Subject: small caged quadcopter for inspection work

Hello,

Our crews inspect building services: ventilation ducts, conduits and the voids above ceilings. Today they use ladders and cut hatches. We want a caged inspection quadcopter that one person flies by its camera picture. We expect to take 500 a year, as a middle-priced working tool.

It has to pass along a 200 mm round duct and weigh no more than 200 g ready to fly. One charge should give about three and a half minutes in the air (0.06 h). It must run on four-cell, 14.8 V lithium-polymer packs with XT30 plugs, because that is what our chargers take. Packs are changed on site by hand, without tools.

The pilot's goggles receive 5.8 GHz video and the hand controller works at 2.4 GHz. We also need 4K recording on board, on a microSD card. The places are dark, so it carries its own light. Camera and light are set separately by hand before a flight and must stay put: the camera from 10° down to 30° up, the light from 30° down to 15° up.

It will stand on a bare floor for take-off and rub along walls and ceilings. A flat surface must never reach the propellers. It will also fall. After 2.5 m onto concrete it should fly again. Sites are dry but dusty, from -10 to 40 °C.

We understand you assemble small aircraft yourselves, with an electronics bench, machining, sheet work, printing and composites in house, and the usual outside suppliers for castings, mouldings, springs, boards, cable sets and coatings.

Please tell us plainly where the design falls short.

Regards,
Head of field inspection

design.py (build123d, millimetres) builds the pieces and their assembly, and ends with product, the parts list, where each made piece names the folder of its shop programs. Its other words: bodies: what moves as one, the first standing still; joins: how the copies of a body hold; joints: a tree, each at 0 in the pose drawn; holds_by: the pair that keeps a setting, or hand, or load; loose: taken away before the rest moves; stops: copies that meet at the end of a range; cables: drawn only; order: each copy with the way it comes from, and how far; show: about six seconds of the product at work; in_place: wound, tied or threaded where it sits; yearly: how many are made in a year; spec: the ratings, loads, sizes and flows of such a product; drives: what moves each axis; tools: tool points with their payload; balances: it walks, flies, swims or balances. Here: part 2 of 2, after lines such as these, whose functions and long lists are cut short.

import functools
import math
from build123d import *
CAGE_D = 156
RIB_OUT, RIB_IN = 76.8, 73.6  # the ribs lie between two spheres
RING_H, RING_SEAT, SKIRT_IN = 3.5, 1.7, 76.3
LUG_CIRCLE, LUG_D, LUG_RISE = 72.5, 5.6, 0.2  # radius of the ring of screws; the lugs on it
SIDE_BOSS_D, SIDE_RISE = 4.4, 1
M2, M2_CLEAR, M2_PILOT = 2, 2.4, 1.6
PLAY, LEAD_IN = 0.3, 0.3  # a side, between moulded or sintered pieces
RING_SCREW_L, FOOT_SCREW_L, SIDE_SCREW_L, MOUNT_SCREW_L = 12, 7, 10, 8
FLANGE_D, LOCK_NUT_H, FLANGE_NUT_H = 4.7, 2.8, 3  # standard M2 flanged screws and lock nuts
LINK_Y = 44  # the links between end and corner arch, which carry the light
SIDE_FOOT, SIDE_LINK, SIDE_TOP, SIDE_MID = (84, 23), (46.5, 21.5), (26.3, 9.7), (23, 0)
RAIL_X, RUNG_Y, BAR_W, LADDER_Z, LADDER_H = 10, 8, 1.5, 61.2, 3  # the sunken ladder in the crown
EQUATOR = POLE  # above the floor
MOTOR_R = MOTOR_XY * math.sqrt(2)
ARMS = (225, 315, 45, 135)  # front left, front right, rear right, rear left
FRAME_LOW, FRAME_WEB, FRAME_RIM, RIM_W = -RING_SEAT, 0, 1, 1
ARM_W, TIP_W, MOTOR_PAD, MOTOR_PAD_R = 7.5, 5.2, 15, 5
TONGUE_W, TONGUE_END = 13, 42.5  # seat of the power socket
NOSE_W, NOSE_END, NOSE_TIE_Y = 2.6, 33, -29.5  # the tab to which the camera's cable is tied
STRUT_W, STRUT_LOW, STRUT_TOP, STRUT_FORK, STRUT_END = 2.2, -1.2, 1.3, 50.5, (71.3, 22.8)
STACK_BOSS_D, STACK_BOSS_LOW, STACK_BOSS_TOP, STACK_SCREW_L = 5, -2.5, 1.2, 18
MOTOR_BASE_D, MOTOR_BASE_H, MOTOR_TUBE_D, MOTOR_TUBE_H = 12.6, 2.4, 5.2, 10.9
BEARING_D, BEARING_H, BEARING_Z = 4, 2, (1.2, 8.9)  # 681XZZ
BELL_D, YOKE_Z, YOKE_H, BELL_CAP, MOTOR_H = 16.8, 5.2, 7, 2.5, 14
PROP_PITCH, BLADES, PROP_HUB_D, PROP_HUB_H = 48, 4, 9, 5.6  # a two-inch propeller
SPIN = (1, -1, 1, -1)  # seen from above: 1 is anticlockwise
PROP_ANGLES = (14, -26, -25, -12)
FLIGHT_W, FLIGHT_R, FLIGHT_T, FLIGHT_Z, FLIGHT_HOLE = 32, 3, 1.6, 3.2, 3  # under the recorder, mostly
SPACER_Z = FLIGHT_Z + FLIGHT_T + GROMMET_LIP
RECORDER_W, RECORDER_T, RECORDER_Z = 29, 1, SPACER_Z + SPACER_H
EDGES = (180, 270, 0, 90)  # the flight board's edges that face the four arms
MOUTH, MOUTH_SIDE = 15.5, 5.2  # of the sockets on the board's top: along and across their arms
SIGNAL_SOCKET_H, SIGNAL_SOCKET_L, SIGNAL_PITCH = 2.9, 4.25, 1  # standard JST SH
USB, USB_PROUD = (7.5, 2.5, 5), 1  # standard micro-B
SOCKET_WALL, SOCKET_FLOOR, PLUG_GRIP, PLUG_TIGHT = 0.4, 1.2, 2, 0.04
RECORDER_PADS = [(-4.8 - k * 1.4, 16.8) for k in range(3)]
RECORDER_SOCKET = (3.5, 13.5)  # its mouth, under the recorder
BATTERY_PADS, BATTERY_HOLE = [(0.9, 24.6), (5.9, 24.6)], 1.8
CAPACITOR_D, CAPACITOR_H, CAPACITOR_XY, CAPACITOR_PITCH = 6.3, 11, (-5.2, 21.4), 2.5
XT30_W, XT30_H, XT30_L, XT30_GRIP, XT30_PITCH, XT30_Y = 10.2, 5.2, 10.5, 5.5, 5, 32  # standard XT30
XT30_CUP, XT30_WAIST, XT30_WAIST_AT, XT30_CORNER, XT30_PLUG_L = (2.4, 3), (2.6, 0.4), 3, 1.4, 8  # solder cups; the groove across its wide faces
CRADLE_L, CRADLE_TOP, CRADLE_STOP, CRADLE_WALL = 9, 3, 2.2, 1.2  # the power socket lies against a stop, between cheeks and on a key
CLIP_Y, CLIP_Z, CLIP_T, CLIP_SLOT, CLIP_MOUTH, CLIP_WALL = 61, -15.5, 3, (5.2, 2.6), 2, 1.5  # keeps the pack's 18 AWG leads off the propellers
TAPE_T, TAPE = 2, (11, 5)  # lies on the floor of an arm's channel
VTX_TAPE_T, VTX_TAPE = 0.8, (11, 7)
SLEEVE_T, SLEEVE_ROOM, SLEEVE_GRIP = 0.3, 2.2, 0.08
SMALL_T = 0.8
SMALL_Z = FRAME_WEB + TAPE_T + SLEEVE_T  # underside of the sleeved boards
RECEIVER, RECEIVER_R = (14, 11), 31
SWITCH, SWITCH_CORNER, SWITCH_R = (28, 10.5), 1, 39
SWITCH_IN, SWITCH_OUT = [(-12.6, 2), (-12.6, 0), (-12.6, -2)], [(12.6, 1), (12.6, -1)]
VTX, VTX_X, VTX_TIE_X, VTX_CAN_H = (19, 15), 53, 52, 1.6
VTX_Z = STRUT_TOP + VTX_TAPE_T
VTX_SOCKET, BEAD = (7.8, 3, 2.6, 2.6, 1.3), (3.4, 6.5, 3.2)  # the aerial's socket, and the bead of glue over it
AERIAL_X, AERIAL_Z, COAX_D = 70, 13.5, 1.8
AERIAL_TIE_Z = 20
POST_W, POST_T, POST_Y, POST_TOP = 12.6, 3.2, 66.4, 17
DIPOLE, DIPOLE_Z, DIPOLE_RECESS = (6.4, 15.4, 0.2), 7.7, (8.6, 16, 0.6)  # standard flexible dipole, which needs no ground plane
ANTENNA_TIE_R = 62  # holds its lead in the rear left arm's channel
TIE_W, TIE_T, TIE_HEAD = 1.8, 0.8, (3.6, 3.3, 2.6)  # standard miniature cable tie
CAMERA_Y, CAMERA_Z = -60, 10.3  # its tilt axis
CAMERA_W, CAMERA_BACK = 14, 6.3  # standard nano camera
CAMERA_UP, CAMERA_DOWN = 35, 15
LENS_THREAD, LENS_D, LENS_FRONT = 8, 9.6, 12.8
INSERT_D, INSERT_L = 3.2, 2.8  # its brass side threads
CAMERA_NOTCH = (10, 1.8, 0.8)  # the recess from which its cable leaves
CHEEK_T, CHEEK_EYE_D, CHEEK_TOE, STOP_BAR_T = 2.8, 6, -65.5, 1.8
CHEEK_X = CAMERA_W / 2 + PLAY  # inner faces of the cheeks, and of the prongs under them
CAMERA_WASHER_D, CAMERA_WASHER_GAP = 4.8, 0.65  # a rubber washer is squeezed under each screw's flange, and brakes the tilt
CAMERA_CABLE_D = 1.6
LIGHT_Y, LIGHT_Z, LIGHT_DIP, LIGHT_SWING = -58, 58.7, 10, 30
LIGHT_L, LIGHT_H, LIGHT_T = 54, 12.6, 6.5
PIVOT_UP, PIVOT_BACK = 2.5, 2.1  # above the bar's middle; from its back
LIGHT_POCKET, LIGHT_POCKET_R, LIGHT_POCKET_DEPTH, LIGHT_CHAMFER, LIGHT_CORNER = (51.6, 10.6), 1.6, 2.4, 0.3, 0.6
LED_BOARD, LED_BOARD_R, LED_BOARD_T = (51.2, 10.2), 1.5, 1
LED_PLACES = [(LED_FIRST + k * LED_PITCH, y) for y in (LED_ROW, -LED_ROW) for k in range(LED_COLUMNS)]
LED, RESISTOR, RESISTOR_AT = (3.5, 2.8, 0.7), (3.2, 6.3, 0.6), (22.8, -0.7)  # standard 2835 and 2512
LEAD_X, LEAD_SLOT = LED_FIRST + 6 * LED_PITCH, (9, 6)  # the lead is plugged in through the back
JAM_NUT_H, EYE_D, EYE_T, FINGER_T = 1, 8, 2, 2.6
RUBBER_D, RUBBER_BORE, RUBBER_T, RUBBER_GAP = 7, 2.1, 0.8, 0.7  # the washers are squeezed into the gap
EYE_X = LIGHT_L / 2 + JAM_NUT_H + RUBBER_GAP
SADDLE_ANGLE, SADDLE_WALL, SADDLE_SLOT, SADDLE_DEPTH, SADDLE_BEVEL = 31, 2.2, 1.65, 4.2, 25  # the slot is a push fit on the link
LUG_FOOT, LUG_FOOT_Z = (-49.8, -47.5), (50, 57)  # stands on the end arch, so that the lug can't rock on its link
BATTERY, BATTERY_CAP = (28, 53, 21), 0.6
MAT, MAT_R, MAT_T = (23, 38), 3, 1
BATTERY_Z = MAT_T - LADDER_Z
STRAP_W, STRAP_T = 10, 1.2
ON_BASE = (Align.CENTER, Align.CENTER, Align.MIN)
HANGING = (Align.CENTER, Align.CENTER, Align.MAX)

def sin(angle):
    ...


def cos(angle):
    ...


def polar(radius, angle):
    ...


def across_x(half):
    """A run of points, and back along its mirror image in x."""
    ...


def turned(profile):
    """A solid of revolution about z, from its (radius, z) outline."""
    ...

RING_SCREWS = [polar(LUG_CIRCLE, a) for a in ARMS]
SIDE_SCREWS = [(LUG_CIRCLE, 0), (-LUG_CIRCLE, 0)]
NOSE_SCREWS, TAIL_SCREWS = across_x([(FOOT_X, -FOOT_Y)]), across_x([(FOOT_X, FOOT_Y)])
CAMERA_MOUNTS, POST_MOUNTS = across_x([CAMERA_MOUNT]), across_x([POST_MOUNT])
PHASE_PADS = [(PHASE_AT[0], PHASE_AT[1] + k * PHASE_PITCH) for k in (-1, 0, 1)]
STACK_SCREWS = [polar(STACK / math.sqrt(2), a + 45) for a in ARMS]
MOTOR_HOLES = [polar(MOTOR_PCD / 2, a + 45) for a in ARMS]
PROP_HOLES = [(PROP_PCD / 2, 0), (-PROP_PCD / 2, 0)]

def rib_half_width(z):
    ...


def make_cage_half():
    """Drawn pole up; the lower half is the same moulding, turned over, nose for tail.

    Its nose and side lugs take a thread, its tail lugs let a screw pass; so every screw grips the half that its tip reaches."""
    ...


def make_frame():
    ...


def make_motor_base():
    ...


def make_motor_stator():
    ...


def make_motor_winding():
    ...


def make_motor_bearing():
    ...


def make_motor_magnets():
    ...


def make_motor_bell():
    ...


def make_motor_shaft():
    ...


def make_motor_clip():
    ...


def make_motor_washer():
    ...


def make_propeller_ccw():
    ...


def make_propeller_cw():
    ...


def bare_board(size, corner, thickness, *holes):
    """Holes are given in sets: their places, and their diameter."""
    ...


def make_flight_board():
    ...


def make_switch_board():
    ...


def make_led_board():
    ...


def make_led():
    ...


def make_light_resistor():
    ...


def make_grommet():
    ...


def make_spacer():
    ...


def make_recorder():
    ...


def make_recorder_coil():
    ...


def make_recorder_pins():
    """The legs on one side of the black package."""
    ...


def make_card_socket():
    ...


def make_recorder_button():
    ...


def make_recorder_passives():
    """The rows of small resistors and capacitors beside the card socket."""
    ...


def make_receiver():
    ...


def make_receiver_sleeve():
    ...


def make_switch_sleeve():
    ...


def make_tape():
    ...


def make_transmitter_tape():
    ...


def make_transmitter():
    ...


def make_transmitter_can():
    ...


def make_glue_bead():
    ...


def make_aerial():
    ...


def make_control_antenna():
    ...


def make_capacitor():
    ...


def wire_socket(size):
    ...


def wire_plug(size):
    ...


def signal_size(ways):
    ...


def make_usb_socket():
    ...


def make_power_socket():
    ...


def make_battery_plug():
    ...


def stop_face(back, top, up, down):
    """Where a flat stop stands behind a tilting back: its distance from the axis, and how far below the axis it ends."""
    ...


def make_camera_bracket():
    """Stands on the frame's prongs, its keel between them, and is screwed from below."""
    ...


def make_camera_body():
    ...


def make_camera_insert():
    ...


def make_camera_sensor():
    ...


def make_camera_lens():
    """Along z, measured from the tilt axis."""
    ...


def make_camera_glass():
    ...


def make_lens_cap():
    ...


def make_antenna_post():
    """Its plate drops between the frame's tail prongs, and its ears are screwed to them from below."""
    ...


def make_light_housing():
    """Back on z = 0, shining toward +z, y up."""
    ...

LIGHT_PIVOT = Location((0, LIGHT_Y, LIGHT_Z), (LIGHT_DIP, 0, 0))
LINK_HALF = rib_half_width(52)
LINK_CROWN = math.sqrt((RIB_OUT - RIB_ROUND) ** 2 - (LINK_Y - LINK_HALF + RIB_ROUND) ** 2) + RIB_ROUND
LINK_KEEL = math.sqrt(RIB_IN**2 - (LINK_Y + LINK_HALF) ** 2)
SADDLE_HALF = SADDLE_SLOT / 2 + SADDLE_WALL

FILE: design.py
def link_plane(side):
    """Across the link: x along the cage's y, y outward."""
    return Plane((0, -LINK_Y, 0), x_dir=(0, side, 0), z_dir=(side * cos(SADDLE_ANGLE), 0, -sin(SADDLE_ANGLE)))


def make_right_lug():
    distance, drop = stop_face(PIVOT_BACK, LIGHT_H / 2 - PIVOT_UP, LIGHT_SWING, LIGHT_SWING)
    finger = [LIGHT_PIVOT * Pos(0, y, z) for y, z in ((distance, 2.4), (distance, -drop), (distance + FINGER_T, -drop), (distance + FINGER_T, 0.6))]
    finger = [(p.position.Y, p.position.Z) for p in finger]
    wall, back, root = -LINK_Y - SADDLE_SLOT / 2, SADDLE_HALF - LINK_Y, LINK_CROWN * cos(SADDLE_ANGLE)
    crest = (LINK_CROWN + SADDLE_WALL - EYE_X * sin(SADDLE_ANGLE)) / cos(SADDLE_ANGLE)  # the arm runs on over the saddle as a rib
    (toe, heel), (sole, instep) = LUG_FOOT, LUG_FOOT_Z
    with BuildPart() as foot:
        with BuildSketch(Plane.YZ.offset(EYE_X + EYE_T)):
            Polygon(finger[3], finger[2], (toe, instep - 2), (toe, sole), (heel, sole), (heel, instep), align=None)
        extrude(amount=LIGHT_L / 2 - 2.5 - EYE_X - EYE_T)
        Sphere(RIB_OUT, mode=Mode.SUBTRACT)
    with BuildPart() as lug:
        with BuildSketch(link_plane(1).offset(-5)):
            with Locations((0, LINK_CROWN - SADDLE_DEPTH)):
                Rectangle(2 * SADDLE_HALF, SADDLE_DEPTH + SADDLE_WALL, align=(Align.CENTER, Align.MIN))
                Polygon(*across_x([(SADDLE_SLOT / 2 + LEAD_IN, 0), (SADDLE_SLOT / 2, LEAD_IN), (SADDLE_SLOT / 2, SADDLE_DEPTH)]), align=None, mode=Mode.SUBTRACT)
        extrude(amount=5 + TIE_W + 0.5)
        split(bisect_by=Plane.YZ.offset(EYE_X))
        with BuildSketch(Plane.YZ.offset(EYE_X)):
            Polygon((LIGHT_Y - 1, LIGHT_Z - 3.5), (wall - SADDLE_WALL, root - 2), (wall, root - 2), (wall, root + 2.8), (back, root + 2.8), (back, crest),
                    (wall, crest), (LIGHT_Y, LIGHT_Z + EYE_D / 2 - 0.1), align=None)
            with Locations((LIGHT_Y, LIGHT_Z)):
                Circle(EYE_D / 2)
                Circle(M2_CLEAR / 2, mode=Mode.SUBTRACT)
        extrude(amount=EYE_T)
        split(bisect_by=Plane((0, wall, crest - 0.1), z_dir=(0, sin(SADDLE_BEVEL), cos(SADDLE_BEVEL))), keep=Keep.BOTTOM)
        with BuildSketch(Plane.YZ.offset(EYE_X + EYE_T)):  # the finger that stops the housing
            Polygon(*finger, align=None)
        extrude(amount=LIGHT_L / 2 - 2.5 - EYE_X - EYE_T)
        add(foot.part)
    return lug.part


def make_left_lug():
    return mirror(make_right_lug(), Plane.YZ)


def rubber_washer(diameter):
    return turned([(RUBBER_BORE / 2, 0), (diameter / 2, 0), (diameter / 2, RUBBER_T), (RUBBER_BORE / 2, RUBBER_T)])


def make_friction_washer():
    return rubber_washer(RUBBER_D)


def make_camera_washer():
    return rubber_washer(CAMERA_WASHER_D)


def band(loop, thickness, width):
    """A strap drawn tight round these corners, lying about z = 0."""
    with BuildPart() as strap:
        with BuildSketch():
            inside = Polygon(*loop, align=None)
            offset(amount=thickness)
            add(inside, mode=Mode.SUBTRACT)
        extrude(amount=width / 2, both=True)
    return strap.part


def cable_tie(loop, head, heading):
    strap = band(loop, TIE_T, TIE_W)
    along, across, out = TIE_HEAD
    with BuildPart() as lock:
        Box(out, along, across, align=(Align.MIN, Align.CENTER, Align.CENTER))
        fillet(lock.edges().filter_by(Axis.X), 0.6)
    with BuildPart() as tie:
        add(strap)
        with Locations(Location(head, heading)):
            add(lock.part)
    return tie.part


def make_lug_tie():
    """Its lock lies behind the saddle."""
    top, low = LINK_CROWN + SADDLE_WALL, LINK_CROWN - SADDLE_DEPTH
    return cable_tie(across_x([(LINK_HALF, LINK_KEEL - 0.02), (SADDLE_HALF, low), (SADDLE_HALF, top)]), (SADDLE_HALF + 0.1, (top + low) / 2), 0)


def make_transmitter_tie():
    """Drawn tight round the board and the fork of the right strut."""
    half, top = VTX[1] / 2, VTX_Z + SMALL_T + VTX_CAN_H
    slope = STRUT_END[1] / (STRUT_END[0] - STRUT_FORK)
    fork = (VTX_TIE_X + TIE_W / 2 - STRUT_FORK) * slope + STRUT_W / 2 * math.hypot(1, slope)
    return cable_tie(across_x([(fork, STRUT_LOW), (half, VTX_Z), (half, top)]), (0, STRUT_LOW - 0.1), -90)


def make_socket_tie():
    """It lies in the socket's upper groove."""
    top = FRAME_RIM + XT30_H - XT30_WAIST[1]
    loop = [(TONGUE_W / 2, FRAME_LOW), (TONGUE_W / 2, CRADLE_TOP), (XT30_W / 2, top)]
    return cable_tie(across_x(loop), (0, FRAME_LOW - 0.1), -90)


def make_antenna_tie():
    return cable_tie(across_x([(TIP_W / 2, FRAME_LOW), (TIP_W / 2, FRAME_RIM)]), (0, FRAME_LOW - 0.1), -90)


def make_camera_tie():
    loop = [(NOSE_W / 2, FRAME_LOW), (NOSE_W / 2, FRAME_RIM), (CAMERA_CABLE_D / 2, FRAME_RIM + CAMERA_CABLE_D)]
    return cable_tie(across_x(loop), (0, FRAME_LOW - 0.1), -90)


# The aerial's stem stands against the front wall of the rear right side rib.
AERIAL_RIB_Y = SIDE_LINK[1] + (SIDE_FOOT[1] - SIDE_LINK[1]) * (AERIAL_X - SIDE_LINK[0]) / (SIDE_FOOT[0] - SIDE_LINK[0])
AERIAL_Y = AERIAL_RIB_Y - rib_half_width(AERIAL_TIE_Z) - COAX_D / 2 - 0.03


def make_aerial_tie():
    wall = rib_half_width(AERIAL_TIE_Z) + 0.1
    inner = math.sqrt(RIB_IN**2 - (AERIAL_RIB_Y + wall) ** 2 - (AERIAL_TIE_Z + TIE_W / 2) ** 2)
    outer = math.sqrt(RIB_OUT**2 - (AERIAL_RIB_Y - wall) ** 2 - (AERIAL_TIE_Z - TIE_W / 2) ** 2)
    front = AERIAL_Y - COAX_D / 2
    loop = [(AERIAL_X - 1, front), (outer, front), (outer, AERIAL_RIB_Y + wall), (inner, AERIAL_RIB_Y + wall), (inner, AERIAL_RIB_Y - wall)]
    return cable_tie(loop, ((inner + outer) / 2, AERIAL_RIB_Y + wall + 0.1), 90)


# ================================================================ battery
def make_battery():
    width, length, height = BATTERY
    with BuildPart() as pack:
        Box(width, length - BATTERY_CAP, height, align=ON_BASE)
        fillet(pack.edges().filter_by(Axis.Y), 2.5)
        fillet(pack.faces().sort_by(Axis.Y)[-1].edges(), 1.5)
    return pack.part


def make_battery_end():
    width, length, height = BATTERY
    return bare_board((width, height), 2.5, BATTERY_CAP)


def make_balance_plug():
    return bare_board((12.5, 7.5), 0.5, 4)  # standard JST-XH, five ways


def make_battery_mat():
    return bare_board(MAT, MAT_R, MAT_T)


def make_strap():
    half, top, low = BATTERY[0] / 2, BATTERY_Z + BATTERY[2], -LADDER_Z - LADDER_H
    loop = band(across_x([(RAIL_X + BAR_W / 2, low), (half, BATTERY_Z), (half, top - 1.4), (half - 1.4, top)]), STRAP_T, STRAP_W)
    with BuildPart() as strap:
        add(loop)
        with BuildSketch():  # the free end
            SlotArc(Edge.make_line((-half - 0.7, top - 17), (-half - 7.5, top - 3)), STRAP_T)
        extrude(amount=STRAP_W / 2, both=True)
    return strap.part


# ================================================================ standard parts
def pan_screw(length):
    head, height, tip = 4, 1.6, 0.25
    blank = turned([(0, -length), (M2 / 2 - tip, -length), (M2 / 2, tip - length), (M2 / 2, 0), (head / 2, 0), (head / 2, 0.7), (head / 2 - 0.3, height - 0.35), (1.2, height), (0, height)])
    with BuildPart() as screw:
        add(blank)
        with Locations((0, 0, height)):
            Box(2, 0.5, 1, align=HANGING, mode=Mode.SUBTRACT)
            Box(0.5, 2, 1, align=HANGING, mode=Mode.SUBTRACT)
    return screw.part


def cap_screw(length):
    blank = turned([(0, -length), (M2 / 2 - 0.25, -length), (M2 / 2, 0.25 - length), (M2 / 2, 0), (1.9, 0), (1.9, 1.8), (1.7, 2), (0, 2)])
    with BuildPart() as screw:
        add(blank)
        with BuildSketch(Plane.XY.offset(2)):
            RegularPolygon(0.75, 6, major_radius=False)
        extrude(amount=-1.1, mode=Mode.SUBTRACT)
    return screw.part


def button_screw(length, flange=0):
    """Button head with a hexagon socket, on a flange of this thickness."""
    head, height = 3.5, 1.2 + flange / 2
    under = [(FLANGE_D / 2, 0), (FLANGE_D / 2, flange), (head / 2, flange)] if flange else [(head / 2, 0), (head / 2, 0.3)]
    with BuildPart() as screw:
        with BuildSketch(Plane.XZ):
            with BuildLine():
                Polyline((0.9, height), (0, height), (0, -length), (M2 / 2 - 0.25, -length), (M2 / 2, 0.25 - length), (M2 / 2, 0), *under)
                RadiusArc(under[-1], (0.9, height), -1.8)
            make_face()
        revolve(axis=Axis.Z)
        with BuildSketch(Plane.XY.offset(height)):
            RegularPolygon(0.65, 6, major_radius=False)
        extrude(amount=-0.9, mode=Mode.SUBTRACT)
    return screw.part


def nut(height, collar=0, flange=0):
    """The collar holds a lock nut's nylon ring."""
    with BuildPart() as part:
        with BuildSketch():
            RegularPolygon(2, 6, major_radius=False)
        extrude(amount=height - collar)
        Cylinder(1.9, height, align=ON_BASE)
        if flange:
            Cylinder(FLANGE_D / 2, flange, align=ON_BASE)
        Cylinder(M2 / 2, height, align=ON_BASE, mode=Mode.SUBTRACT)
    return part.part


# ================================================================ places
MIDDLE = Pos(0, 0, EQUATOR)
OVER = Rot(180, 0, 0)
MOTORS = [MIDDLE * Pos(*polar(MOTOR_R, a), FRAME_LOW) for a in ARMS]
STATORS = [m * OVER for m in MOTORS]
ROTORS = [m * Rot(0, 0, a) * OVER for m, a in zip(MOTORS, PROP_ANGLES)]
PROPS = [m * Pos(0, 0, -MOTOR_H) * Rot(0, 0, a) for m, a in zip(MOTORS, PROP_ANGLES)]
FLIGHT = MIDDLE * Rot(0, 0, 45) * Pos(0, 0, FLIGHT_Z)
RECORDER = MIDDLE * Rot(0, 0, 45) * Pos(0, 0, RECORDER_Z)
CARD_SOCKET = RECORDER * Pos(4.2, -1.2, RECORDER_T)
RECEIVER_AT = MIDDLE * Rot(0, 0, ARMS[0]) * Pos(RECEIVER_R, 0, SMALL_Z)
SWITCH_AT = MIDDLE * Rot(0, 0, ARMS[1]) * Pos(SWITCH_R, 0, SMALL_Z)
VTX_AT = MIDDLE * Pos(VTX_X, 0, VTX_Z)
OUTWARD = Rot(0, 0, 90) * Rot(90, 0, 0)  # a socket that lies on a board, its mouth toward +x
RECEIVER_SOCKET, SWITCH_SOCKET = (FLIGHT * Rot(0, 0, edge) * Pos(MOUTH - SIGNAL_SOCKET_L, MOUTH_SIDE, FLIGHT_T + SIGNAL_SOCKET_H / 2) * OUTWARD for edge in EDGES[:2])
USB_SOCKET = FLIGHT * Rot(0, 0, EDGES[2]) * Pos(MOUTH + USB_PROUD - USB[2], MOUTH_SIDE, FLIGHT_T + USB[1] / 2) * OUTWARD
RECORDER_SOCKET_AT = RECORDER * Pos(RECORDER_SOCKET[0], RECORDER_SOCKET[1] - SIGNAL_SOCKET_L, -SIGNAL_SOCKET_H / 2) * Rot(-90, 0, 0)
RECORDER_COIL = RECORDER * Pos(-5.3, 10.6, RECORDER_T)
REAR_LEFT = MIDDLE * Rot(0, 0, ARMS[3])
XT30_AT = MIDDLE * Pos(0, XT30_Y, FRAME_RIM + XT30_H / 2) * Rot(-90, 0, 0)
BATTERY_PLUG = XT30_AT * Pos(0, 0, XT30_L + XT30_PLUG_L) * OVER
CAMERA = MIDDLE * Pos(0, CAMERA_Y, CAMERA_Z)
FORWARD = Rot(90, 0, 0)
LIGHT = MIDDLE * LIGHT_PIVOT
HOUSING = LIGHT * FORWARD * Pos(0, -PIVOT_UP, -PIVOT_BACK)
LED_BOARD_AT = HOUSING * Pos(0, 0, LIGHT_T - LIGHT_POCKET_DEPTH)
LIGHT_SOCKET = LED_BOARD_AT * Pos(LEAD_X, 0) * OVER
SIDEWAYS = [Rot(0, 90, 0), Rot(0, -90, 0)]
BATTERY_AT = MIDDLE * Pos(0, BATTERY_CAP / 2, BATTERY_Z)
BATTERY_END = (BATTERY[1] - BATTERY_CAP) / 2

if __name__ == "__main__":
    motor_base, motor_stator, motor_winding, motor_bearing = make_motor_base(), make_motor_stator(), make_motor_winding(), make_motor_bearing()
    motor_bell, motor_magnets, motor_shaft, motor_clip, motor_washer = make_motor_bell(), make_motor_magnets(), make_motor_shaft(), make_motor_clip(), make_motor_washer()
    propeller_ccw, propeller_cw, grommet, spacer, tape = make_propeller_ccw(), make_propeller_cw(), make_grommet(), make_spacer(), make_tape()
    led, friction_washer, lug_tie, recorder_button, recorder_passives = make_led(), make_friction_washer(), make_lug_tie(), make_recorder_button(), make_recorder_passives()
    stack_screw, foot_screw, side_screw, mount_screw = (pan_screw(length) for length in (STACK_SCREW_L, FOOT_SCREW_L, SIDE_SCREW_L, MOUNT_SCREW_L))
    motor_screw, camera_screw, ring_screw, propeller_screw, pivot_screw = button_screw(4), button_screw(6, 0.4), button_screw(RING_SCREW_L, 0.4), cap_screw(8), cap_screw(8)
    ring_nut, stack_nut, jam_nut = nut(FLANGE_NUT_H, 0.9, 0.4), nut(LOCK_NUT_H, 0.9), nut(JAM_NUT_H)
    recorder_pins = make_recorder_pins()
    camera_insert, camera_washer = make_camera_insert(), make_camera_washer()
    squeeze, camera_squeeze = (RUBBER_T - RUBBER_GAP) / 2, (RUBBER_T - CAMERA_WASHER_GAP) / 2
    assembly = Compound(children=[
        MIDDLE * OVER * make_cage_half(),  # Cage half-1
        MIDDLE * make_cage_half(),  # Cage half-2
        MIDDLE * make_frame(),  # Frame-1
        *[MIDDLE * Pos(x, y, RING_H + LUG_RISE) * ring_screw for x, y in RING_SCREWS],  # Ring screw
        *[MIDDLE * Pos(x, y, -RING_H - LUG_RISE) * OVER * ring_nut for x, y in RING_SCREWS],  # Ring nut
        *[MIDDLE * Pos(x, y, -RING_H - SIDE_RISE) * OVER * side_screw for x, y in SIDE_SCREWS],  # Side screw
        *[MIDDLE * side * Pos(x, y, RING_H) * foot_screw for side in (OVER, Pos()) for x, y in TAIL_SCREWS],  # Foot screw
        *[MIDDLE * Pos(x, y, -RING_SEAT) * OVER * mount_screw for x, y in CAMERA_MOUNTS + POST_MOUNTS],  # Mount screw
        *[p * motor_base for p in STATORS],  # Motor base
        *[p * motor_stator for p in STATORS],  # Motor stator
        *[p * motor_winding for p in STATORS],  # Motor winding
        *[p * Pos(0, 0, z) * motor_bearing for z in BEARING_Z for p in STATORS],  # Motor bearing
        *[p * motor_bell for p in ROTORS],  # Motor bell
        *[p * motor_magnets for p in ROTORS],  # Motor magnets
        *[p * motor_shaft for p in ROTORS],  # Motor shaft
        *[p * motor_clip for p in ROTORS],  # Motor clip
        *[p * motor_washer for p in ROTORS],  # Motor washer
        *[m * Pos(x, y, FRAME_WEB - FRAME_LOW) * motor_screw for m in MOTORS for x, y in MOTOR_HOLES],  # Motor screw
        *[p * propeller_ccw for p in PROPS[::2]],  # Propeller CCW
        *[p * propeller_cw for p in PROPS[1::2]],  # Propeller CW
        *[p * Pos(x, y, -PROP_HUB_H) * OVER * propeller_screw for p in PROPS for x, y in PROP_HOLES],  # Propeller screw
        *[MIDDLE * Pos(x, y, STACK_BOSS_LOW) * OVER * stack_screw for x, y in STACK_SCREWS],  # Stack screw
        FLIGHT * make_flight_board(),  # Flight board-1
        RECEIVER_SOCKET * wire_socket(signal_size(4)),  # Receiver socket-1
        RECEIVER_SOCKET * wire_plug(signal_size(4)),  # Receiver plug-1
        SWITCH_SOCKET * wire_socket(signal_size(3)),  # Switch socket-1
        SWITCH_SOCKET * wire_plug(signal_size(3)),  # Switch plug-1
        USB_SOCKET * make_usb_socket(),  # USB socket-1
        *[MIDDLE * Pos(x, y, FLIGHT_Z) * grommet for x, y in STACK_SCREWS],  # Grommet
        *[MIDDLE * Pos(x, y, SPACER_Z) * spacer for x, y in STACK_SCREWS],  # Spacer
        RECORDER * make_recorder(),  # Recorder-1
        CARD_SOCKET * make_card_socket(),  # Card socket-1
        RECORDER_COIL * make_recorder_coil(),  # Recorder coil-1
        *[RECORDER_COIL * Rot(0, 0, a) * Pos(2.6, 0) * recorder_pins for a in (0, 180)],  # Recorder pins
        RECORDER_SOCKET_AT * wire_socket(signal_size(3)),  # Recorder socket-1
        RECORDER_SOCKET_AT * wire_plug(signal_size(3)),  # Recorder plug-1
        *[RECORDER * Pos(-12.6, y, RECORDER_T) * recorder_button for y in (-6, 5.5)],  # Recorder button
        *[RECORDER * p * recorder_passives for p in (Pos(-5, -0.8, RECORDER_T) * Rot(0, 0, 90), Pos(-10.4, 0, RECORDER_T) * Rot(0, 0, 90), Pos(0.8, -13.6, RECORDER_T), Pos(4.5, -9, RECORDER_T))],  # Recorder passives
        *[MIDDLE * Pos(x, y, RECORDER_Z + RECORDER_T) * stack_nut for x, y in STACK_SCREWS],  # Stack nut
        FLIGHT * Pos(*CAPACITOR_XY, FLIGHT_T) * make_capacitor(),  # Capacitor-1
        XT30_AT * make_power_socket(),  # Power socket-1
        MIDDLE * Pos(0, XT30_Y + XT30_WAIST_AT, 0) * FORWARD * make_socket_tie(),  # Socket tie-1
        *[p * Pos(x, 0, -TAPE_T - SLEEVE_T) * tape for p, x in ((RECEIVER_AT, -1.5), (SWITCH_AT, -7))],  # Foam tape
        RECEIVER_AT * make_receiver(),  # Receiver-1
        RECEIVER_AT * make_receiver_sleeve(),  # Receiver sleeve-1
        SWITCH_AT * make_switch_board(),  # Switch board-1
        SWITCH_AT * make_switch_sleeve(),  # Switch sleeve-1
        VTX_AT * Pos(-1, 0, -VTX_TAPE_T) * make_transmitter_tape(),  # Transmitter tape-1
        VTX_AT * make_transmitter(),  # Transmitter-1
        VTX_AT * Pos(1, 0, SMALL_T) * make_transmitter_can(),  # Transmitter can-1
        VTX_AT * Pos(*VTX_SOCKET[:2], SMALL_T) * make_glue_bead(),  # Glue bead-1
        MIDDLE * Plane.YZ.offset(VTX_TIE_X).location * make_transmitter_tie(),  # Transmitter tie-1
        MIDDLE * Pos(AERIAL_X, AERIAL_Y, AERIAL_Z) * make_aerial(),  # Video aerial-1
        MIDDLE * Pos(0, 0, AERIAL_TIE_Z) * make_aerial_tie(),  # Aerial tie-1
        MIDDLE * make_antenna_post(),  # Antenna post-1
        MIDDLE * Pos(0, POST_Y + DIPOLE_RECESS[2], DIPOLE_Z) * FORWARD * make_control_antenna(),  # Control antenna-1
        REAR_LEFT * Pos(ANTENNA_TIE_R, 0) * OUTWARD * make_antenna_tie(),  # Antenna tie-1
        MIDDLE * make_camera_bracket(),  # Camera bracket-1
        CAMERA * make_camera_body(),  # Camera body-1
        *[CAMERA * s * Pos(0, 0, CAMERA_W / 2) * camera_insert for s in SIDEWAYS],  # Camera insert
        CAMERA * FORWARD * Pos(0, 0, 1 - CAMERA_BACK) * make_camera_sensor(),  # Camera sensor-1
        CAMERA * FORWARD * make_camera_lens(),  # Camera lens-1
        CAMERA * FORWARD * Pos(0, 0, LENS_FRONT - 1.2) * make_camera_glass(),  # Camera glass-1
        CAMERA * FORWARD * Pos(0, 0, LENS_FRONT) * make_lens_cap(),  # Lens cap-1
        *[CAMERA * s * Pos(0, 0, CHEEK_X + CHEEK_T - camera_squeeze) * camera_washer for s in SIDEWAYS],  # Camera washer
        *[CAMERA * s * Pos(0, 0, CHEEK_X + CHEEK_T + CAMERA_WASHER_GAP) * camera_screw for s in SIDEWAYS],  # Camera screw

        MIDDLE * Pos(0, NOSE_TIE_Y, 0) * FORWARD * make_camera_tie(),  # Camera tie-1
        HOUSING * make_light_housing(),  # Light housing-1
        LED_BOARD_AT * make_led_board(),  # LED board-1
        *[LED_BOARD_AT * Pos(x, y, LED_BOARD_T) * led for x, y in LED_PLACES],  # LED
        LED_BOARD_AT * Pos(*RESISTOR_AT, LED_BOARD_T) * make_light_resistor(),  # Light resistor-1
        LIGHT_SOCKET * wire_socket(signal_size(2)),  # Light socket-1
        LIGHT_SOCKET * wire_plug(signal_size(2)),  # Light plug-1
        MIDDLE * make_right_lug(),  # Right lug-1
        MIDDLE * make_left_lug(),  # Left lug-1
        *[LIGHT * s * Pos(0, 0, LIGHT_L / 2) * jam_nut for s in SIDEWAYS],  # Jam nut
        *[LIGHT * s * Pos(0, 0, x - squeeze) * friction_washer for x in (EYE_X - RUBBER_GAP, EYE_X + EYE_T) for s in SIDEWAYS],  # Friction washer
        *[LIGHT * s * Pos(0, 0, EYE_X + EYE_T + RUBBER_GAP) * pivot_screw for s in SIDEWAYS],  # Pivot screw
        *[MIDDLE * link_plane(s).offset(TIE_W / 2 + 0.2).location * Rot(0, 90 - 90 * s, 0) * lug_tie for s in (1, -1)],  # Lug tie
        MIDDLE * Pos(0, 0, -LADDER_Z) * make_battery_mat(),  # Battery mat-1
        BATTERY_AT * make_battery(),  # Battery-1
        BATTERY_AT * Pos(0, -BATTERY_END, BATTERY[2] / 2) * FORWARD * make_battery_end(),  # Battery end-1
        BATTERY_AT * Pos(0, BATTERY_END + 4, 7) * FORWARD * make_balance_plug(),  # Balance plug-1
        BATTERY_PLUG * make_battery_plug(),  # Battery plug-1
        MIDDLE * FORWARD * make_strap(),  # Strap-1
    ])


# ================================================================ wiring
def spot(place, *point):
    return (place * Pos(*point)).position


def way(place, *direction):
    return (spot(place, *direction) - place.position).normalized()


def lead(d, colour, points, start, end, first="frame", last="frame"):
    """One wire through these points, leaving and arriving along start and end."""
    ways = [start, *(((b - a).normalized() + (c - b).normalized()).normalized() for a, b, c in zip(points, points[1:], points[2:])), end]
    bodies = [first] + ["frame"] * (len(points) - 2) + [last]
    return {"d": d, "finish": f"{colour} plastic", "through": [[b, [round(v, 2) for v in p], [round(v, 2) for v in w]] for b, p, w in zip(bodies, points, ways)]}


def twisted(d, colours, starts, course, ends, start, end, first="frame"):
    """Wires laid round each other along a course, each from its own terminal to its own."""
    middle = lambda points: sum(points, Vector()) / len(points)
    curve = Edge.make_spline([middle(starts), *course, middle(ends)], [start, end], scale=False)
    steps, radius = round(curve.length / (TWIST_PITCH / 4)), d / 2 / sin(180 / len(colours))
    side, frames = starts[0] - middle(starts), []
    for k in range(2, steps - 1):
        tangent = curve % (k / steps)
        side = (side - tangent * side.dot(tangent)).normalized()
        frames.append((curve @ (k / steps), side, tangent.cross(side)))
    wires = []
    for n, colour in enumerate(colours):
        turns = [90 * k + 360 * n / len(colours) for k in range(len(frames))]
        coil = [p + (u * cos(a) + v * sin(a)) * radius for (p, u, v), a in zip(frames, turns)]
        wires.append(lead(d, colour, [starts[n], *coil, ends[n]], start, end, first))
    return wires


def motor_leads(angle):
    """Under the arm and up through the hub; the bared ends pass through the flight board and are soldered on its top."""
    arm, wires = MIDDLE * Rot(0, 0, angle), []
    for k, (x, y) in enumerate(PHASE_PADS, -1):
        side = k * PHASE_WIRE_PITCH
        run = [(MOTOR_R - 5, side, FRAME_LOW - 3.6), (MOTOR_R - 12, side, FRAME_LOW - 2), (x + 6, y + (side - y) / 3, FRAME_LOW - 3.3), (x + 1.2, y + (side - y) / 15, FRAME_LOW - 0.5), (x, y, FLIGHT_Z)]
        wires.append(lead(PHASE_WIRE_D, "black", [spot(arm, *p) for p in run], way(arm, -1, 0, 0.3), Vector(UP)))
    return wires


def ways(socket, count):
    """Where the wires leave a signal plug."""
    return [spot(socket, (k - (count - 1) / 2) * SIGNAL_PITCH, 0, SIGNAL_SOCKET_L + PLUG_GRIP) for k in range(count)]


def on_flight(pad):
    return spot(FLIGHT, *pad, FLIGHT_T)


def at(*point):
    return spot(MIDDLE, *point)


UP, DOWN = [0, 0, 1], [0, 0, -1]
WIRE_D, SIGNAL_D, POWER_D, TWIST_PITCH = 0.9, 0.8, 2.3, 12  # 28, 30 and 18 AWG silicone wire
PHASE_WIRE_D, PHASE_WIRE_PITCH = 1.4, 1.5  # the motors' own leads, 24 AWG silicone wire, side by side
# Supply rails:
#   VBAT  4S pack, 14.8 V (16.8 V full), 4 A in hover, 21 A peak: XT30 plug and 18 AWG leads to the flight board's tab, with its 25 A fuse, shunt and 220 uF
#   12V   regulator on the flight board, 20 mA: the four gate drivers
#   5V    step-down converter on the flight board, 2 A: recorder with camera 0.6 A, transmitter 0.4 A, receiver 0.1 A
#   3V3   regulator on the flight board, 0.15 A, from 5V or from USB: processors and inertial sensor
# Drives and sensors:
#   each motor, 1.9 A in hover, 5.8 A for seconds: its own speed controller on the flight board, three 24 AWG leads under its arm, soldered straight into the board
#     no encoder and no friction brake: the bridge brakes it; it is set to give 12.2 V at most, which is 48,000 rpm; the pack's whole voltage would overrun the motors
#   light, 0.18 A on a full pack: VBAT through a 0.75 A fuse and a plug to the switch board, whose transistor feeds the LED board through the twisted pair and a plug
#   camera: pale cable to the recorder, which is plugged to the flight board and feeds the transmitter (red, yellow, black); coaxial lead from there to the video aerial
#   receiver: four wires to a plug on the flight board; coaxial lead along the rear left arm to the control antenna
#   pack: like all flight packs it has no cut-off of its own; the processor sends its voltage and current to the pilot by radio, and it is charged outside, through its balance plug
#   service: USB socket on the flight board's rear right edge, with a TVS array under it; boot button under its middle, through the hub
#   stop: the disarm switch or a lost link stops all four speed controllers; the XT30 plug is the hard disconnect
# The motors' leads are soldered once the flight board is on the frame; every other soldered end is made on the bench, before its board is sleeved or mounted.
cables = [
    *[wire for angle in ARMS for wire in motor_leads(angle)],
    *[lead(POWER_D, colour, [spot(XT30_AT, s * XT30_PITCH / 2, 0, -XT30_CUP[1]), *(at(*p) for p in course), on_flight(pad)], Vector(-0.25, -1, 0.6).normalized(), Vector(-0.3, -0.1, -1).normalized())
      for colour, s, course, pad in zip(("red", "black"), (1, -1), ([(-1, 23.8, 8.8), (-7.5, 20.5, 13.3), (-13.8, 18.5, 11)], [(-8.3, 23.3, 8.6)]), BATTERY_PADS)],
    *[lead(POWER_D, colour, [spot(BATTERY_PLUG, s * XT30_PITCH / 2, 0, -XT30_CUP[1]), at(1.6 * s, 60.3, -3), *(at(1.3 * s, CLIP_Y, CLIP_Z + z) for z in (CLIP_T, 0, -CLIP_T)), at(1.3 * s, 51, -35), spot(BATTERY_AT, 2 * s, BATTERY_END, BATTERY[2] - 4)], Vector(0, 1, 0), Vector(0, -1, 0))
      for colour, s in (("red", 1), ("black", -1))],
    *[lead(SIGNAL_D, colour, [start, spot(RECEIVER_AT, 0.8 - RECEIVER[0] / 2, k * SIGNAL_PITCH + 1, SMALL_T + 0.3)], way(RECEIVER_AT, 1, 0, 0), way(RECEIVER_AT, 1, -0.2, -0.3))
      for k, (colour, start) in enumerate(zip(("red", "yellow", "blue", "black"), ways(RECEIVER_SOCKET, 4)))],
    *[lead(SIGNAL_D, colour, [on_flight(pad), spot(FLIGHT, -3 - 1.2 * k, 17.2, 5 + k), spot(FLIGHT, 0.3, 18 + 0.9 * k, 6.2 + 0.4 * k), end], Vector(UP), way(RECORDER, 0, -1, 0))
      for k, (colour, pad, end) in enumerate(zip(("red", "black", "white"), RECORDER_PADS, ways(RECORDER_SOCKET_AT, 3)))],
    *[lead(WIRE_D, colour, [start, spot(SWITCH_AT, *end, SMALL_T)], way(SWITCH_AT, 1, -0.1, 0), way(SWITCH_AT, 1, -0.4, -0.7))
      for colour, start, end in zip(("red", "black", "black"), ways(SWITCH_SOCKET, 3)[::-1], SWITCH_IN)],
    *twisted(WIRE_D, ("red", "black"), ways(LIGHT_SOCKET, 2)[::-1],  # red in way 1, the LED board's plus, which lies toward the resistor
             [spot(HOUSING, LEAD_X + 2.5, 0, -6), at(20.5, -46.3, 58), at(25.3, -42.8, 60.3), at(28.8, -38, 54), at(27.5, -37.5, 37), at(32, -38, 26), at(36, -37.5, 15)],
             [spot(SWITCH_AT, *pad, SMALL_T) for pad in SWITCH_OUT], way(HOUSING, 0, 0, -1), Vector(0, 0, -1), "light"),
    *twisted(WIRE_D, ("red", "yellow", "black"), [spot(RECORDER, 7 + k, -13.4, -1) for k in (1, 0, -1)], [at(21.5, -5.5, 7.3), at(27, -2.5, 3.6), at(35, 0, 2.9)],
             [spot(VTX_AT, 0.4 - VTX[0] / 2, 1.4 * k, SMALL_T + 0.3) for k in (1, 0, -1)], way(RECORDER, 0.4, -1, -0.3), Vector(1, 0, 0)),
    lead(CAMERA_CABLE_D, "off-white", [spot(CAMERA, 0, CAMERA_BACK - 1, CAMERA_W / 2 - CAMERA_NOTCH[2] / 2), at(-4.5, -47.5, 16), at(-2.5, -40, 6), at(0, NOSE_TIE_Y, FRAME_RIM + CAMERA_CABLE_D / 2), at(4, -21.3, 5.2), spot(RECORDER, -7, -13.4, -1)],
         Vector(-0.4, 0.8, 0.45).normalized(), way(RECORDER, 0.7, 0.8, 0.3), "camera"),
    lead(COAX_D, "tan", [spot(VTX_AT, 8.3, 4.3, SMALL_T + 1), at(66.5, 14.5, 5.8), at(AERIAL_X, AERIAL_Y, AERIAL_Z)], Vector(0.5, 0.85, 0).normalized(), Vector(0, 0.2, 1).normalized()),
    lead(SIGNAL_D, "black", [spot(RECEIVER_AT, 0.8 - RECEIVER[0] / 2, -4, SMALL_T + 0.4), at(-19.5, -8, 2.2), at(-22.5, 0, 1.9),
                             *(spot(REAR_LEFT, *p) for p in ((16.9, 10, 0.6), (18, 3.5, 0.6), (25, 0, 0.5), (MOTOR_R, 0, 0.5), (ANTENNA_TIE_R - 4, 0, 0.5), (ANTENNA_TIE_R + 1, 0, 0.5), (67, -3, 2.5))),
                             at(-29, 62, 4), at(-12, 62.5, DIPOLE_Z), at(0, POST_Y + DIPOLE_RECESS[2] - DIPOLE[2], DIPOLE_Z)], way(RECEIVER_AT, -1, -0.7, 0), Vector(1, 0.7, 0).normalized()),
]

# ================================================================ product
MOTOR = "brushless outrunner motor 1205, 5000 KV, shaft 1.5, 16.8 V 6 A, with 24 AWG leads"
CAMERA_UNIT = "4K nano camera head 14 x 14, M8 lens"
RECORDER_UNIT = "4K recorder board 29 x 29 with microSD card, 5 V 3 W"
VTX_UNIT = "video transmitter 5.8 GHz 200 mW, 5 V 2 W"
PACK = "lithium polymer pack 4S 14.8 V 450 mAh 75 C with 18 AWG leads and balance plug"
TIE = "miniature cable tie 1.8 x 71, nylon, 80 N"
ROTOR_NAMES = ("front left rotor", "front right rotor", "rear right rotor", "rear left rotor")
TURNING = ("Motor bell", "Motor magnets", "Motor shaft", "Motor clip", "Motor washer")
PROPELLERS = ("Propeller CCW-1", "Propeller CW-1", "Propeller CCW-2", "Propeller CW-2")
CAMERA_PARTS = ["Camera body-1", "Camera sensor-1", "Camera lens-1", "Camera glass-1", "Camera insert-1", "Camera insert-2"]


def copies(name, count, first=1):
    return [f"{name}-{k}" for k in range(first, first + count)]


def bought(name, material, finish, grams, **more):
    return {"bought": name, "material": material, "finish": finish, "grams": grams, **more}


def tapped(start, end):
    return {"male": False, "d": M2, "pitch": 0.4, "from": list(start), "to": list(end)}


def forming_screw(length, grams):
    thread = {"male": True, "d": M2, "pitch": -0.9, "from": [0, 0, 0], "to": [0, 0, -length]}
    return bought(f"thread-forming screw for plastics 2 x {length}, pan head, blunt", "steel", "blackened steel", grams, threads=[thread])


def socket_screw(head, length, finish, grams):
    thread = {"male": True, "d": M2, "pitch": 0.4, "from": [0, 0, 0], "to": [0, 0, -length]}
    return bought(f"{head} head socket screw M2 x {length}", "steel", finish, grams, threads=[thread])


def lock_nut(kind, height, grams):
    return bought(f"{kind} nylon-insert lock nut M2", "steel", "blackened steel", grams, threads=[tapped((0, 0, 0), (0, 0, height))])


def connector(name, series, count, grams, finish):
    """A socket on a board, and the crimped plug of its lead."""
    return {f"{name} {half}": bought(f"JST {series} {half}, {count} ways", "PA66", finish, g) for half, g in zip(("socket", "plug"), grams)}


def put(names, direction, travel=20):
    return {"put": names, "from": [round(v, 3) for v in direction], "travel": travel}


def motor_parts(n):
    return [f"{part}-{n}" for part in ("Motor base", "Motor stator", "Motor winding", "Motor bearing", *TURNING)] + [f"Motor bearing-{n + 4}"]


def from_both_sides(name, first=1):
    return [put([f"{name}-{first}"], (1, 0, 0), 12), put([f"{name}-{first + 1}"], (-1, 0, 0), 12)]


def plug_in(name, socket):
    return put([f"{name} plug-1"], way(socket, 0, 0, 1), 4)


def pivot(n, lug, side):
    """The nut is run on in the open until the washers are squeezed, and locked there; it is then the screw's shoulder."""
    steps = [put([name], (-side, 0, 0), 10) for name in (f"Friction washer-{n + 2}", lug, f"Friction washer-{n}", f"Jam nut-{n}")]
    return {"group": f"pivot {n}", "steps": [{"put": [f"Pivot screw-{n}"]}, *steps]}


FLIGHT_PARTS = ["Receiver socket-1", "Switch socket-1", "USB socket-1", "Capacitor-1"]
PLUGGED = ("Receiver", "Switch", "Recorder", "Light")
RECORDER_PARTS = ["Card socket-1", "Recorder coil-1", "Recorder socket-1", *copies("Recorder pins", 2), *copies("Recorder button", 2), *copies("Recorder passives", 4)]
TAPED = {"Receiver sleeve-1": "Foam tape-1", "Switch sleeve-1": "Foam tape-2", "Transmitter-1": "Transmitter tape-1"}
LIGHT_PARTS = ["Light resistor-1", *copies("LED", len(LED_PLACES))]

product = {
    "name": "Caged inspection quadcopter 156",
    "yearly": 500,
    "pieces": {
        "Cage half": {"folder": "cage_half", "material": "PP", "finish": "#64676a plastic"},  # impact copolymer of PP, notched Charpy 6 kJ/m2 or more at -20 C
        "Frame": {"folder": "frame", "material": "PA6-GF30", "finish": "#40434a plastic"},
        "Flight board": {"folder": "flight_board", "material": "FR4", "finish": "black plastic"},
        "Switch board": {"folder": "switch_board", "material": "FR4", "finish": "green plastic"},
        "LED board": {"folder": "led_board", "material": "FR4", "finish": "white plastic"},
        "Spacer": {"folder": "spacer", "material": "silicone", "finish": "#e0661a rubber"},
        "Camera bracket": {"folder": "camera_bracket", "material": "PA12", "finish": "#2a2b2d plastic"},
        "Antenna post": {"folder": "antenna_post", "material": "PA12", "finish": "#2a2b2d plastic"},
        "Right lug": {"folder": "right_lug", "material": "PA12", "finish": "#2a2b2d plastic"},
        "Left lug": {"folder": "left_lug", "material": "PA12", "finish": "#2a2b2d plastic"},
        "Light housing": {"folder": "light_housing", "material": "aluminium 6061-T6", "finish": "black anodised"},
        "Friction washer": {"folder": "friction_washer", "material": "rubber EPDM", "finish": "black rubber"},
        "Camera washer": {"folder": "camera_washer", "material": "rubber EPDM", "finish": "black rubber"},
        "Battery mat": {"folder": "battery_mat", "material": "rubber EPDM", "finish": "black rubber"},
        "Motor base": bought(MOTOR, "aluminium 7075", "black anodised", 0.75, threads=[tapped((x, y, 0), (x, y, MOTOR_BASE_H)) for x, y in MOTOR_HOLES]),
        "Motor stator": bought(MOTOR, "electrical steel", "#3d4a3a paint", 1.4),
        "Motor winding": bought(MOTOR, "copper", "copper", 0.9),
        "Motor bearing": bought(MOTOR, "steel", "steel", 0.12),
        "Motor bell": bought(MOTOR, "aluminium and steel", "black anodised", 1.4, threads=[tapped((x, y, MOTOR_H), (x, y, MOTOR_H - BELL_CAP)) for x, y in PROP_HOLES]),
        "Motor magnets": bought(MOTOR, "neodymium", "nickel", 1),
        "Motor shaft": bought(MOTOR, "steel", "steel", 0.22),
        "Motor clip": bought(MOTOR, "steel", "blackened steel", 0.01),
        "Motor washer": bought(MOTOR, "brass", "brass", 0.005),
        "Propeller CCW": bought("propeller 2 inch, four blades, T-mount 1.5, anticlockwise", "PC", "#a8a49c plastic", 0.8),
        "Propeller CW": bought("propeller 2 inch, four blades, T-mount 1.5, clockwise", "PC", "#a8a49c plastic", 0.8),
        **connector("Receiver", "SH", 4, (0.08, 0.05), "black plastic"),
        **connector("Switch", "SH", 3, (0.07, 0.04), "black plastic"),
        **connector("Light", "SH", 2, (0.06, 0.03), "white plastic"),
        "Recorder socket": bought(RECORDER_UNIT, "PA66", "white plastic", 0.07),
        "Recorder plug": bought("JST SH plug, 3 ways", "PA66", "white plastic", 0.04),
        "USB socket": bought("micro-B USB socket", "stainless steel", "stainless steel", 0.2),
        "LED": bought("white LED 2835, 3 V 60 mA", "PPA and silicone", "#dcd24e plastic", 0.02),
        "Light resistor": bought("chip resistor 2512, 30 ohm 2 W", "ceramic", "black plastic", 0.04),
        "Grommet": bought("soft-mount grommet M2 for a 3 mm hole", "silicone", "#b85418 rubber", 0.05),
        "Recorder": bought(RECORDER_UNIT, "FR4", "#39465f plastic", 4),
        "Recorder coil": bought(RECORDER_UNIT, "ferrite", "black plastic", 0.2),
        "Recorder pins": bought(RECORDER_UNIT, "copper", "tin", 0.01),
        "Card socket": bought(RECORDER_UNIT, "stainless steel", "stainless steel", 0.65),
        "Recorder button": bought(RECORDER_UNIT, "stainless steel", "stainless steel", 0.05),
        "Recorder passives": bought(RECORDER_UNIT, "ceramic", "tin", 0.02),
        "Camera body": bought(CAMERA_UNIT, "ABS", "black plastic", 1.1),
        "Camera insert": bought(CAMERA_UNIT, "brass", "brass", 0.11, threads=[tapped((0, 0, 0), (0, 0, -INSERT_L))]),
        "Camera sensor": bought(CAMERA_UNIT, "FR4", "green plastic", 0.5),
        "Camera lens": bought(CAMERA_UNIT, "aluminium", "black anodised", 1.9),
        "Camera glass": bought(CAMERA_UNIT, "glass", "clear", 0.1),
        "Lens cap": bought("lens cap for a 9.6 mm barrel", "TPE", "#1c1c1e rubber", 0.25),
        "Receiver": bought("control receiver 2.4 GHz, 5 V 0.5 W", "FR4", "#8fa3b8 plastic", 0.7),
        "Receiver sleeve": bought("clear heat-shrink sleeve 10 x 14", "PVC", "clear", 0.1, flexible=True),
        "Switch sleeve": bought("clear heat-shrink sleeve 10 x 23", "PVC", "clear", 0.15, flexible=True),
        "Foam tape": bought("double-sided foam tape pad 11 x 5 x 2", "foam", "black rubber", 0.04),
        "Transmitter tape": bought("double-sided foam tape pad 11 x 7 x 0.8", "foam", "black rubber", 0.03),
        "Glue bead": bought("hot-melt adhesive, polyamide resin", "resin", "clear", 0.05),
        "Transmitter": bought(VTX_UNIT, "FR4", "#20262a plastic", 1),
        "Transmitter can": bought(VTX_UNIT, "nickel silver", "nickel", 0.6),
        "Video aerial": bought("5.8 GHz sleeve dipole antenna on coaxial cable", "copper and PVC", "black plastic", 1),
        "Control antenna": bought("2.4 GHz self-adhesive flexible dipole antenna 15.4 x 6.4, 2400 to 2500 MHz", "polyimide", "#45474a plastic", 0.05),
        "Capacitor": bought("electrolytic capacitor 220 uF 25 V, 6.3 x 11", "aluminium", "black plastic", 0.6),
        "Power socket": bought("XT30 connector, pin half, 30 A peak", "PA66", "yellow plastic", 0.8),
        "Battery plug": bought("XT30 connector, socket half, 30 A peak", "PA66", "yellow plastic", 0.8),
        "Battery": bought(PACK, "lithium polymer", "#c9ced3 plastic", 46),
        "Battery end": bought(PACK, "PVC", "black plastic", 0.3),
        "Balance plug": bought(PACK, "PA66", "white plastic", 0.5),  # it hangs on five short wires, which are tucked under the strap
        "Strap": bought("hook-and-loop battery strap 10 x 130", "fabric", "black fabric", 0.8, flexible=True),
        "Lug tie": bought(TIE, "pa66", "black plastic", 0.06, flexible=True),
        "Transmitter tie": bought(f"{TIE}, round the transmitter", "pa66", "black plastic", 0.1, flexible=True),
        "Aerial tie": bought(f"{TIE}, round the aerial", "pa66", "black plastic", 0.06, flexible=True),
        "Socket tie": bought(f"{TIE}, round the power socket", "pa66", "black plastic", 0.1, flexible=True),
        "Camera tie": bought(f"{TIE}, round the camera's cable", "pa66", "black plastic", 0.05, flexible=True),
        "Antenna tie": bought(f"{TIE}, round the control antenna's lead", "pa66", "black plastic", 0.05, flexible=True),
        "Ring screw": socket_screw("flanged button", RING_SCREW_L, "blackened steel", 0.32),  # snug, 0.06 N m: the flanges then put 12 MPa on the lugs
        "Ring nut": lock_nut("flanged", FLANGE_NUT_H, 0.2),
        "Side screw": forming_screw(SIDE_SCREW_L, 0.29),
        "Foot screw": forming_screw(FOOT_SCREW_L, 0.23),
        "Mount screw": forming_screw(MOUNT_SCREW_L, 0.25),
        "Motor screw": socket_screw("button", 4, "steel", 0.13),
        "Propeller screw": {"bought": "ISO4762 M2x8", "finish": "blackened steel"},  # bought with a nylon locking patch, since liquid locker cracks PC
        "Stack screw": {"bought": f"ISO7045 M2x{STACK_SCREW_L}", "finish": "stainless steel"},
        "Stack nut": lock_nut("hexagon", LOCK_NUT_H, 0.17),
        "Camera screw": socket_screw("flanged button", 6, "blackened steel", 0.2),
        "Pivot screw": {"bought": "ISO4762 M2x8", "finish": "stainless steel"},
        "Jam nut": {"bought": "ISO4035 M2", "finish": "stainless steel"},
    },
    "bodies": {
        "frame": ["Frame-1"],
        **{name: [f"{part}-{n + 1}" for part in TURNING] + [PROPELLERS[n]] + copies("Propeller screw", 2, 2 * n + 1) for n, name in enumerate(ROTOR_NAMES)},
        "camera": CAMERA_PARTS + copies("Camera screw", 2) + copies("Camera washer", 2),
        "cap": ["Lens cap-1"],
        "light": ["Light housing-1", "LED board-1", "Light socket-1", "Light plug-1", *LIGHT_PARTS] + copies("Jam nut", 2) + copies("Pivot screw", 2) + copies("Friction washer", 4),
    },
    "joins": [
        ["LED board-1", "Light housing-1", "glue"],  # heat-conducting transfer tape, which also insulates
        ["Control antenna-1", "Antenna post-1", "glue"], ["Battery mat-1", "Battery-1", "glue"], ["Glue bead-1", "Transmitter-1", "glue"],
        *[[part, "Flight board-1", "solder"] for part in FLIGHT_PARTS], ["Light socket-1", "LED board-1", "solder"],
        *[[f"{name} plug-1", f"{name} socket-1", "press"] for name in PLUGGED],  # held by the friction of contacts and housing
        *[[f"Pivot screw-{n}", other, "glue"] for n in (1, 2) for other in (f"Jam nut-{n}", "Light housing-1")],  # thread locker
        ["Battery plug-1", "Power socket-1", "press"],  # its split contacts grip, and it is pulled by hand
        *[[f"Camera screw-{n}", f"Camera insert-{n}", "glue"] for n in (1, 2)],  # thread locker
        *[[screw, f"Motor base-{k // 4 + 1}", "glue"] for k, screw in enumerate(copies("Motor screw", 16))],  # thread locker, which a driver undoes
        *[[tape, other, "glue"] for part, tape in TAPED.items() for other in (part, "Frame-1")],
        ["Receiver sleeve-1", "Receiver-1", "press"], ["Switch sleeve-1", "Switch board-1", "press"],  # slid on loose and shrunk with hot air
        *[[part, "Recorder-1", "solder"] for part in RECORDER_PARTS],
        *[[part, "LED board-1", "solder"] for part in LIGHT_PARTS],
        ["Transmitter tie-1", "Transmitter can-1", "tie"], ["Transmitter tie-1", "Frame-1", "tie"],
        ["Socket tie-1", "Power socket-1", "tie"], ["Socket tie-1", "Frame-1", "tie"], ["Camera tie-1", "Frame-1", "tie"], ["Antenna tie-1", "Frame-1", "tie"],
        ["Aerial tie-1", "Video aerial-1", "tie"], ["Aerial tie-1", "Cage half-2", "tie"],
        ["Lug tie-1", "Right lug-1", "tie"], ["Lug tie-2", "Left lug-1", "tie"], ["Lug tie-1", "Cage half-2", "tie"], ["Lug tie-2", "Cage half-2", "tie"],
        ["Strap-1", "Battery-1", "tie"], ["Strap-1", "Cage half-1", "tie"],  # drawn tight and closed by hook and loop
    ],
    "joints": [
        *[{"name": name, "type": "hinge", "on": "frame", "moves": name, "at": list(motor.position), "axis": [0, 0, spin]} for name, motor, spin in zip(ROTOR_NAMES, MOTORS, SPIN)],
        {"name": "camera tilt", "type": "hinge", "on": "frame", "moves": "camera", "at": list(CAMERA.position), "axis": [-1, 0, 0], "range": [-CAMERA_DOWN, CAMERA_UP], "holds_by": ["Camera washer-1", "Camera bracket-1"]},
        {"name": "lens cap", "type": "slide", "on": "camera", "moves": "cap", "at": list(CAMERA.position), "axis": [0, -1, 0], "range": [0, 30], "loose": True},
        {"name": "light tilt", "type": "hinge", "on": "frame", "moves": "light", "at": list(LIGHT.position), "axis": [-1, 0, 0], "range": [-LIGHT_SWING, LIGHT_SWING], "holds_by": ["Friction washer-1", "Right lug-1"]},
    ],
    "stops": [
        *[{"joint": "camera tilt", "at": end, "between": ["Camera body-1", "Camera bracket-1"]} for end in (-CAMERA_DOWN, CAMERA_UP)],
        *[{"joint": "light tilt", "at": end, "between": ["Light housing-1", "Right lug-1"]} for end in (-LIGHT_SWING, LIGHT_SWING)],
    ],
    "drives": [{"joint": name, "by": [f"Motor base-{n + 1}", f"Motor bell-{n + 1}"], "rated": 0.005, "peak": 0.01, "speed": 288000, "brake": False} for n, name in enumerate(ROTOR_NAMES)],
    "tools": [{"on": "Camera body-1", "at": list(spot(CAMERA, 0, -LENS_FRONT, 0)), "payload_kg": 0}],
    "balances": True,
    "cables": cables,
    "order": [
        {"group": "flight board", "steps": [{"put": ["Flight board-1"]}, put(FLIGHT_PARTS, UP, 5), put(copies("Grommet", 4), UP, 8)]},
        {"group": "receiver", "steps": [{"put": ["Receiver-1"]}, put(["Receiver sleeve-1"], way(RECEIVER_AT, 1, 0, 0))]},
        {"group": "switch", "steps": [{"put": ["Switch board-1"]}, put(["Switch sleeve-1"], way(SWITCH_AT, 1, 0, 0), 30)]},
        {"group": "camera", "steps": [{"put": ["Camera bracket-1"]}, put(CAMERA_PARTS, UP), *from_both_sides("Camera washer"), *from_both_sides("Camera screw")]},
        {"group": "antenna", "steps": [{"put": ["Antenna post-1"]}, put(["Control antenna-1"], (0, -1, 0), 5)]},
        {"group": "airframe", "steps": [
            {"put": ["Frame-1"]},
            *[put(motor_parts(n), DOWN) for n in (1, 2, 3, 4)],
            put(copies("Motor screw", 16), UP, 8),
            put(copies("Stack screw", 4), DOWN),
            put(["@flight board"], UP),  # the motors' leads are then pushed up through it, soldered from above and clipped to 1 mm
            put(["Power socket-1"], UP),
            {"put": ["Socket tie-1"], "in_place": "tied"},
            put(list(TAPED.values()), UP),
            put(["@receiver"], UP), plug_in("Receiver", RECEIVER_SOCKET), put(["@switch"], UP), plug_in("Switch", SWITCH_SOCKET),
            put(copies("Spacer", 4), UP, 12),
            put(["Recorder-1", *RECORDER_PARTS], UP, 10),
            put(copies("Stack nut", 4), UP, 6),
            plug_in("Recorder", RECORDER_SOCKET_AT),
            put(["Transmitter-1", "Transmitter can-1"], UP),
            {"put": ["Transmitter tie-1"], "in_place": "tied"},
            put(["@camera"], UP, 10), put(copies("Mount screw", 2), DOWN, 10),
            put(["@antenna"], UP, 25), put(copies("Mount screw", 2, 3), DOWN, 10),
            {"put": ["Camera tie-1", "Antenna tie-1"], "in_place": "tied"},
            put(list(PROPELLERS), DOWN, 10),
            put(copies("Propeller screw", 8), DOWN, 10)]},
        {"group": "LED board", "steps": [{"put": ["LED board-1"]}, put(LIGHT_PARTS, way(HOUSING, 0, 0, 1), 5), put(["Light socket-1"], way(HOUSING, 0, 0, -1), 5)]},
        pivot(1, "Right lug-1", 1), pivot(2, "Left lug-1", -1),
        {"group": "light", "steps": [
            {"put": ["Light housing-1"]}, put(["@LED board"], way(HOUSING, 0, 0, 1), 8),
            put(["@pivot 1"], (1, 0, 0), 8), put(["@pivot 2"], (-1, 0, 0), 8)]},  # each screw is driven by its head until the nut seats
        {"group": "battery", "steps": [{"put": ["Battery-1", "Battery end-1", "Balance plug-1"]}, put(["Battery mat-1"], DOWN, 5)]},
        {"put": ["Cage half-1"]},
        put(["@airframe"], UP, 30),
        put(["Cage half-2"], UP, 40),
        put(copies("Ring screw", 4), UP, 15), put(copies("Ring nut", 4), DOWN, 6), put(copies("Side screw", 2) + copies("Foot screw", 2), DOWN, 12), put(copies("Foot screw", 2, 3), UP, 12),
        put(["@light"], UP, 25),
        {"put": copies("Lug tie", 2), "in_place": "tied"},
        plug_in("Light", LIGHT_SOCKET),
        put(["Video aerial-1"], UP, 50),
        {"put": ["Aerial tie-1"], "in_place": "tied"},
        {"put": ["Glue bead-1"], "in_place": "poured"},
        put(["@battery"], (0, 1, 0), 110),
        {"put": ["Strap-1"], "in_place": "tied"},
        put(["Battery plug-1"], (0, 1, 0), 8),
        put(["Lens cap-1"], (0, -1, 0), 10),
    ],
    "show": [
        {"move": {"lens cap": 30}, "seconds": 0.7},
        {"light": True, "seconds": 0.3},
        {"move": {"camera tilt": 25, "light tilt": 28}, "seconds": 1},
        {"move": {name: 2160 for name in ROTOR_NAMES}, "seconds": 3, "steady": True},
        {"move": {"camera tilt": -10, "light tilt": -15, **{name: 2880 for name in ROTOR_NAMES}}, "seconds": 1},
    ],
    # The mass centre lies about 4 mm ahead of the middle; the pack can be slid back under its strap to trim it.
    "spec": {"size": [CAGE_D, CAGE_D, None], "grams": 150, "volts": 14.8, "run_hours": 0.06},
}
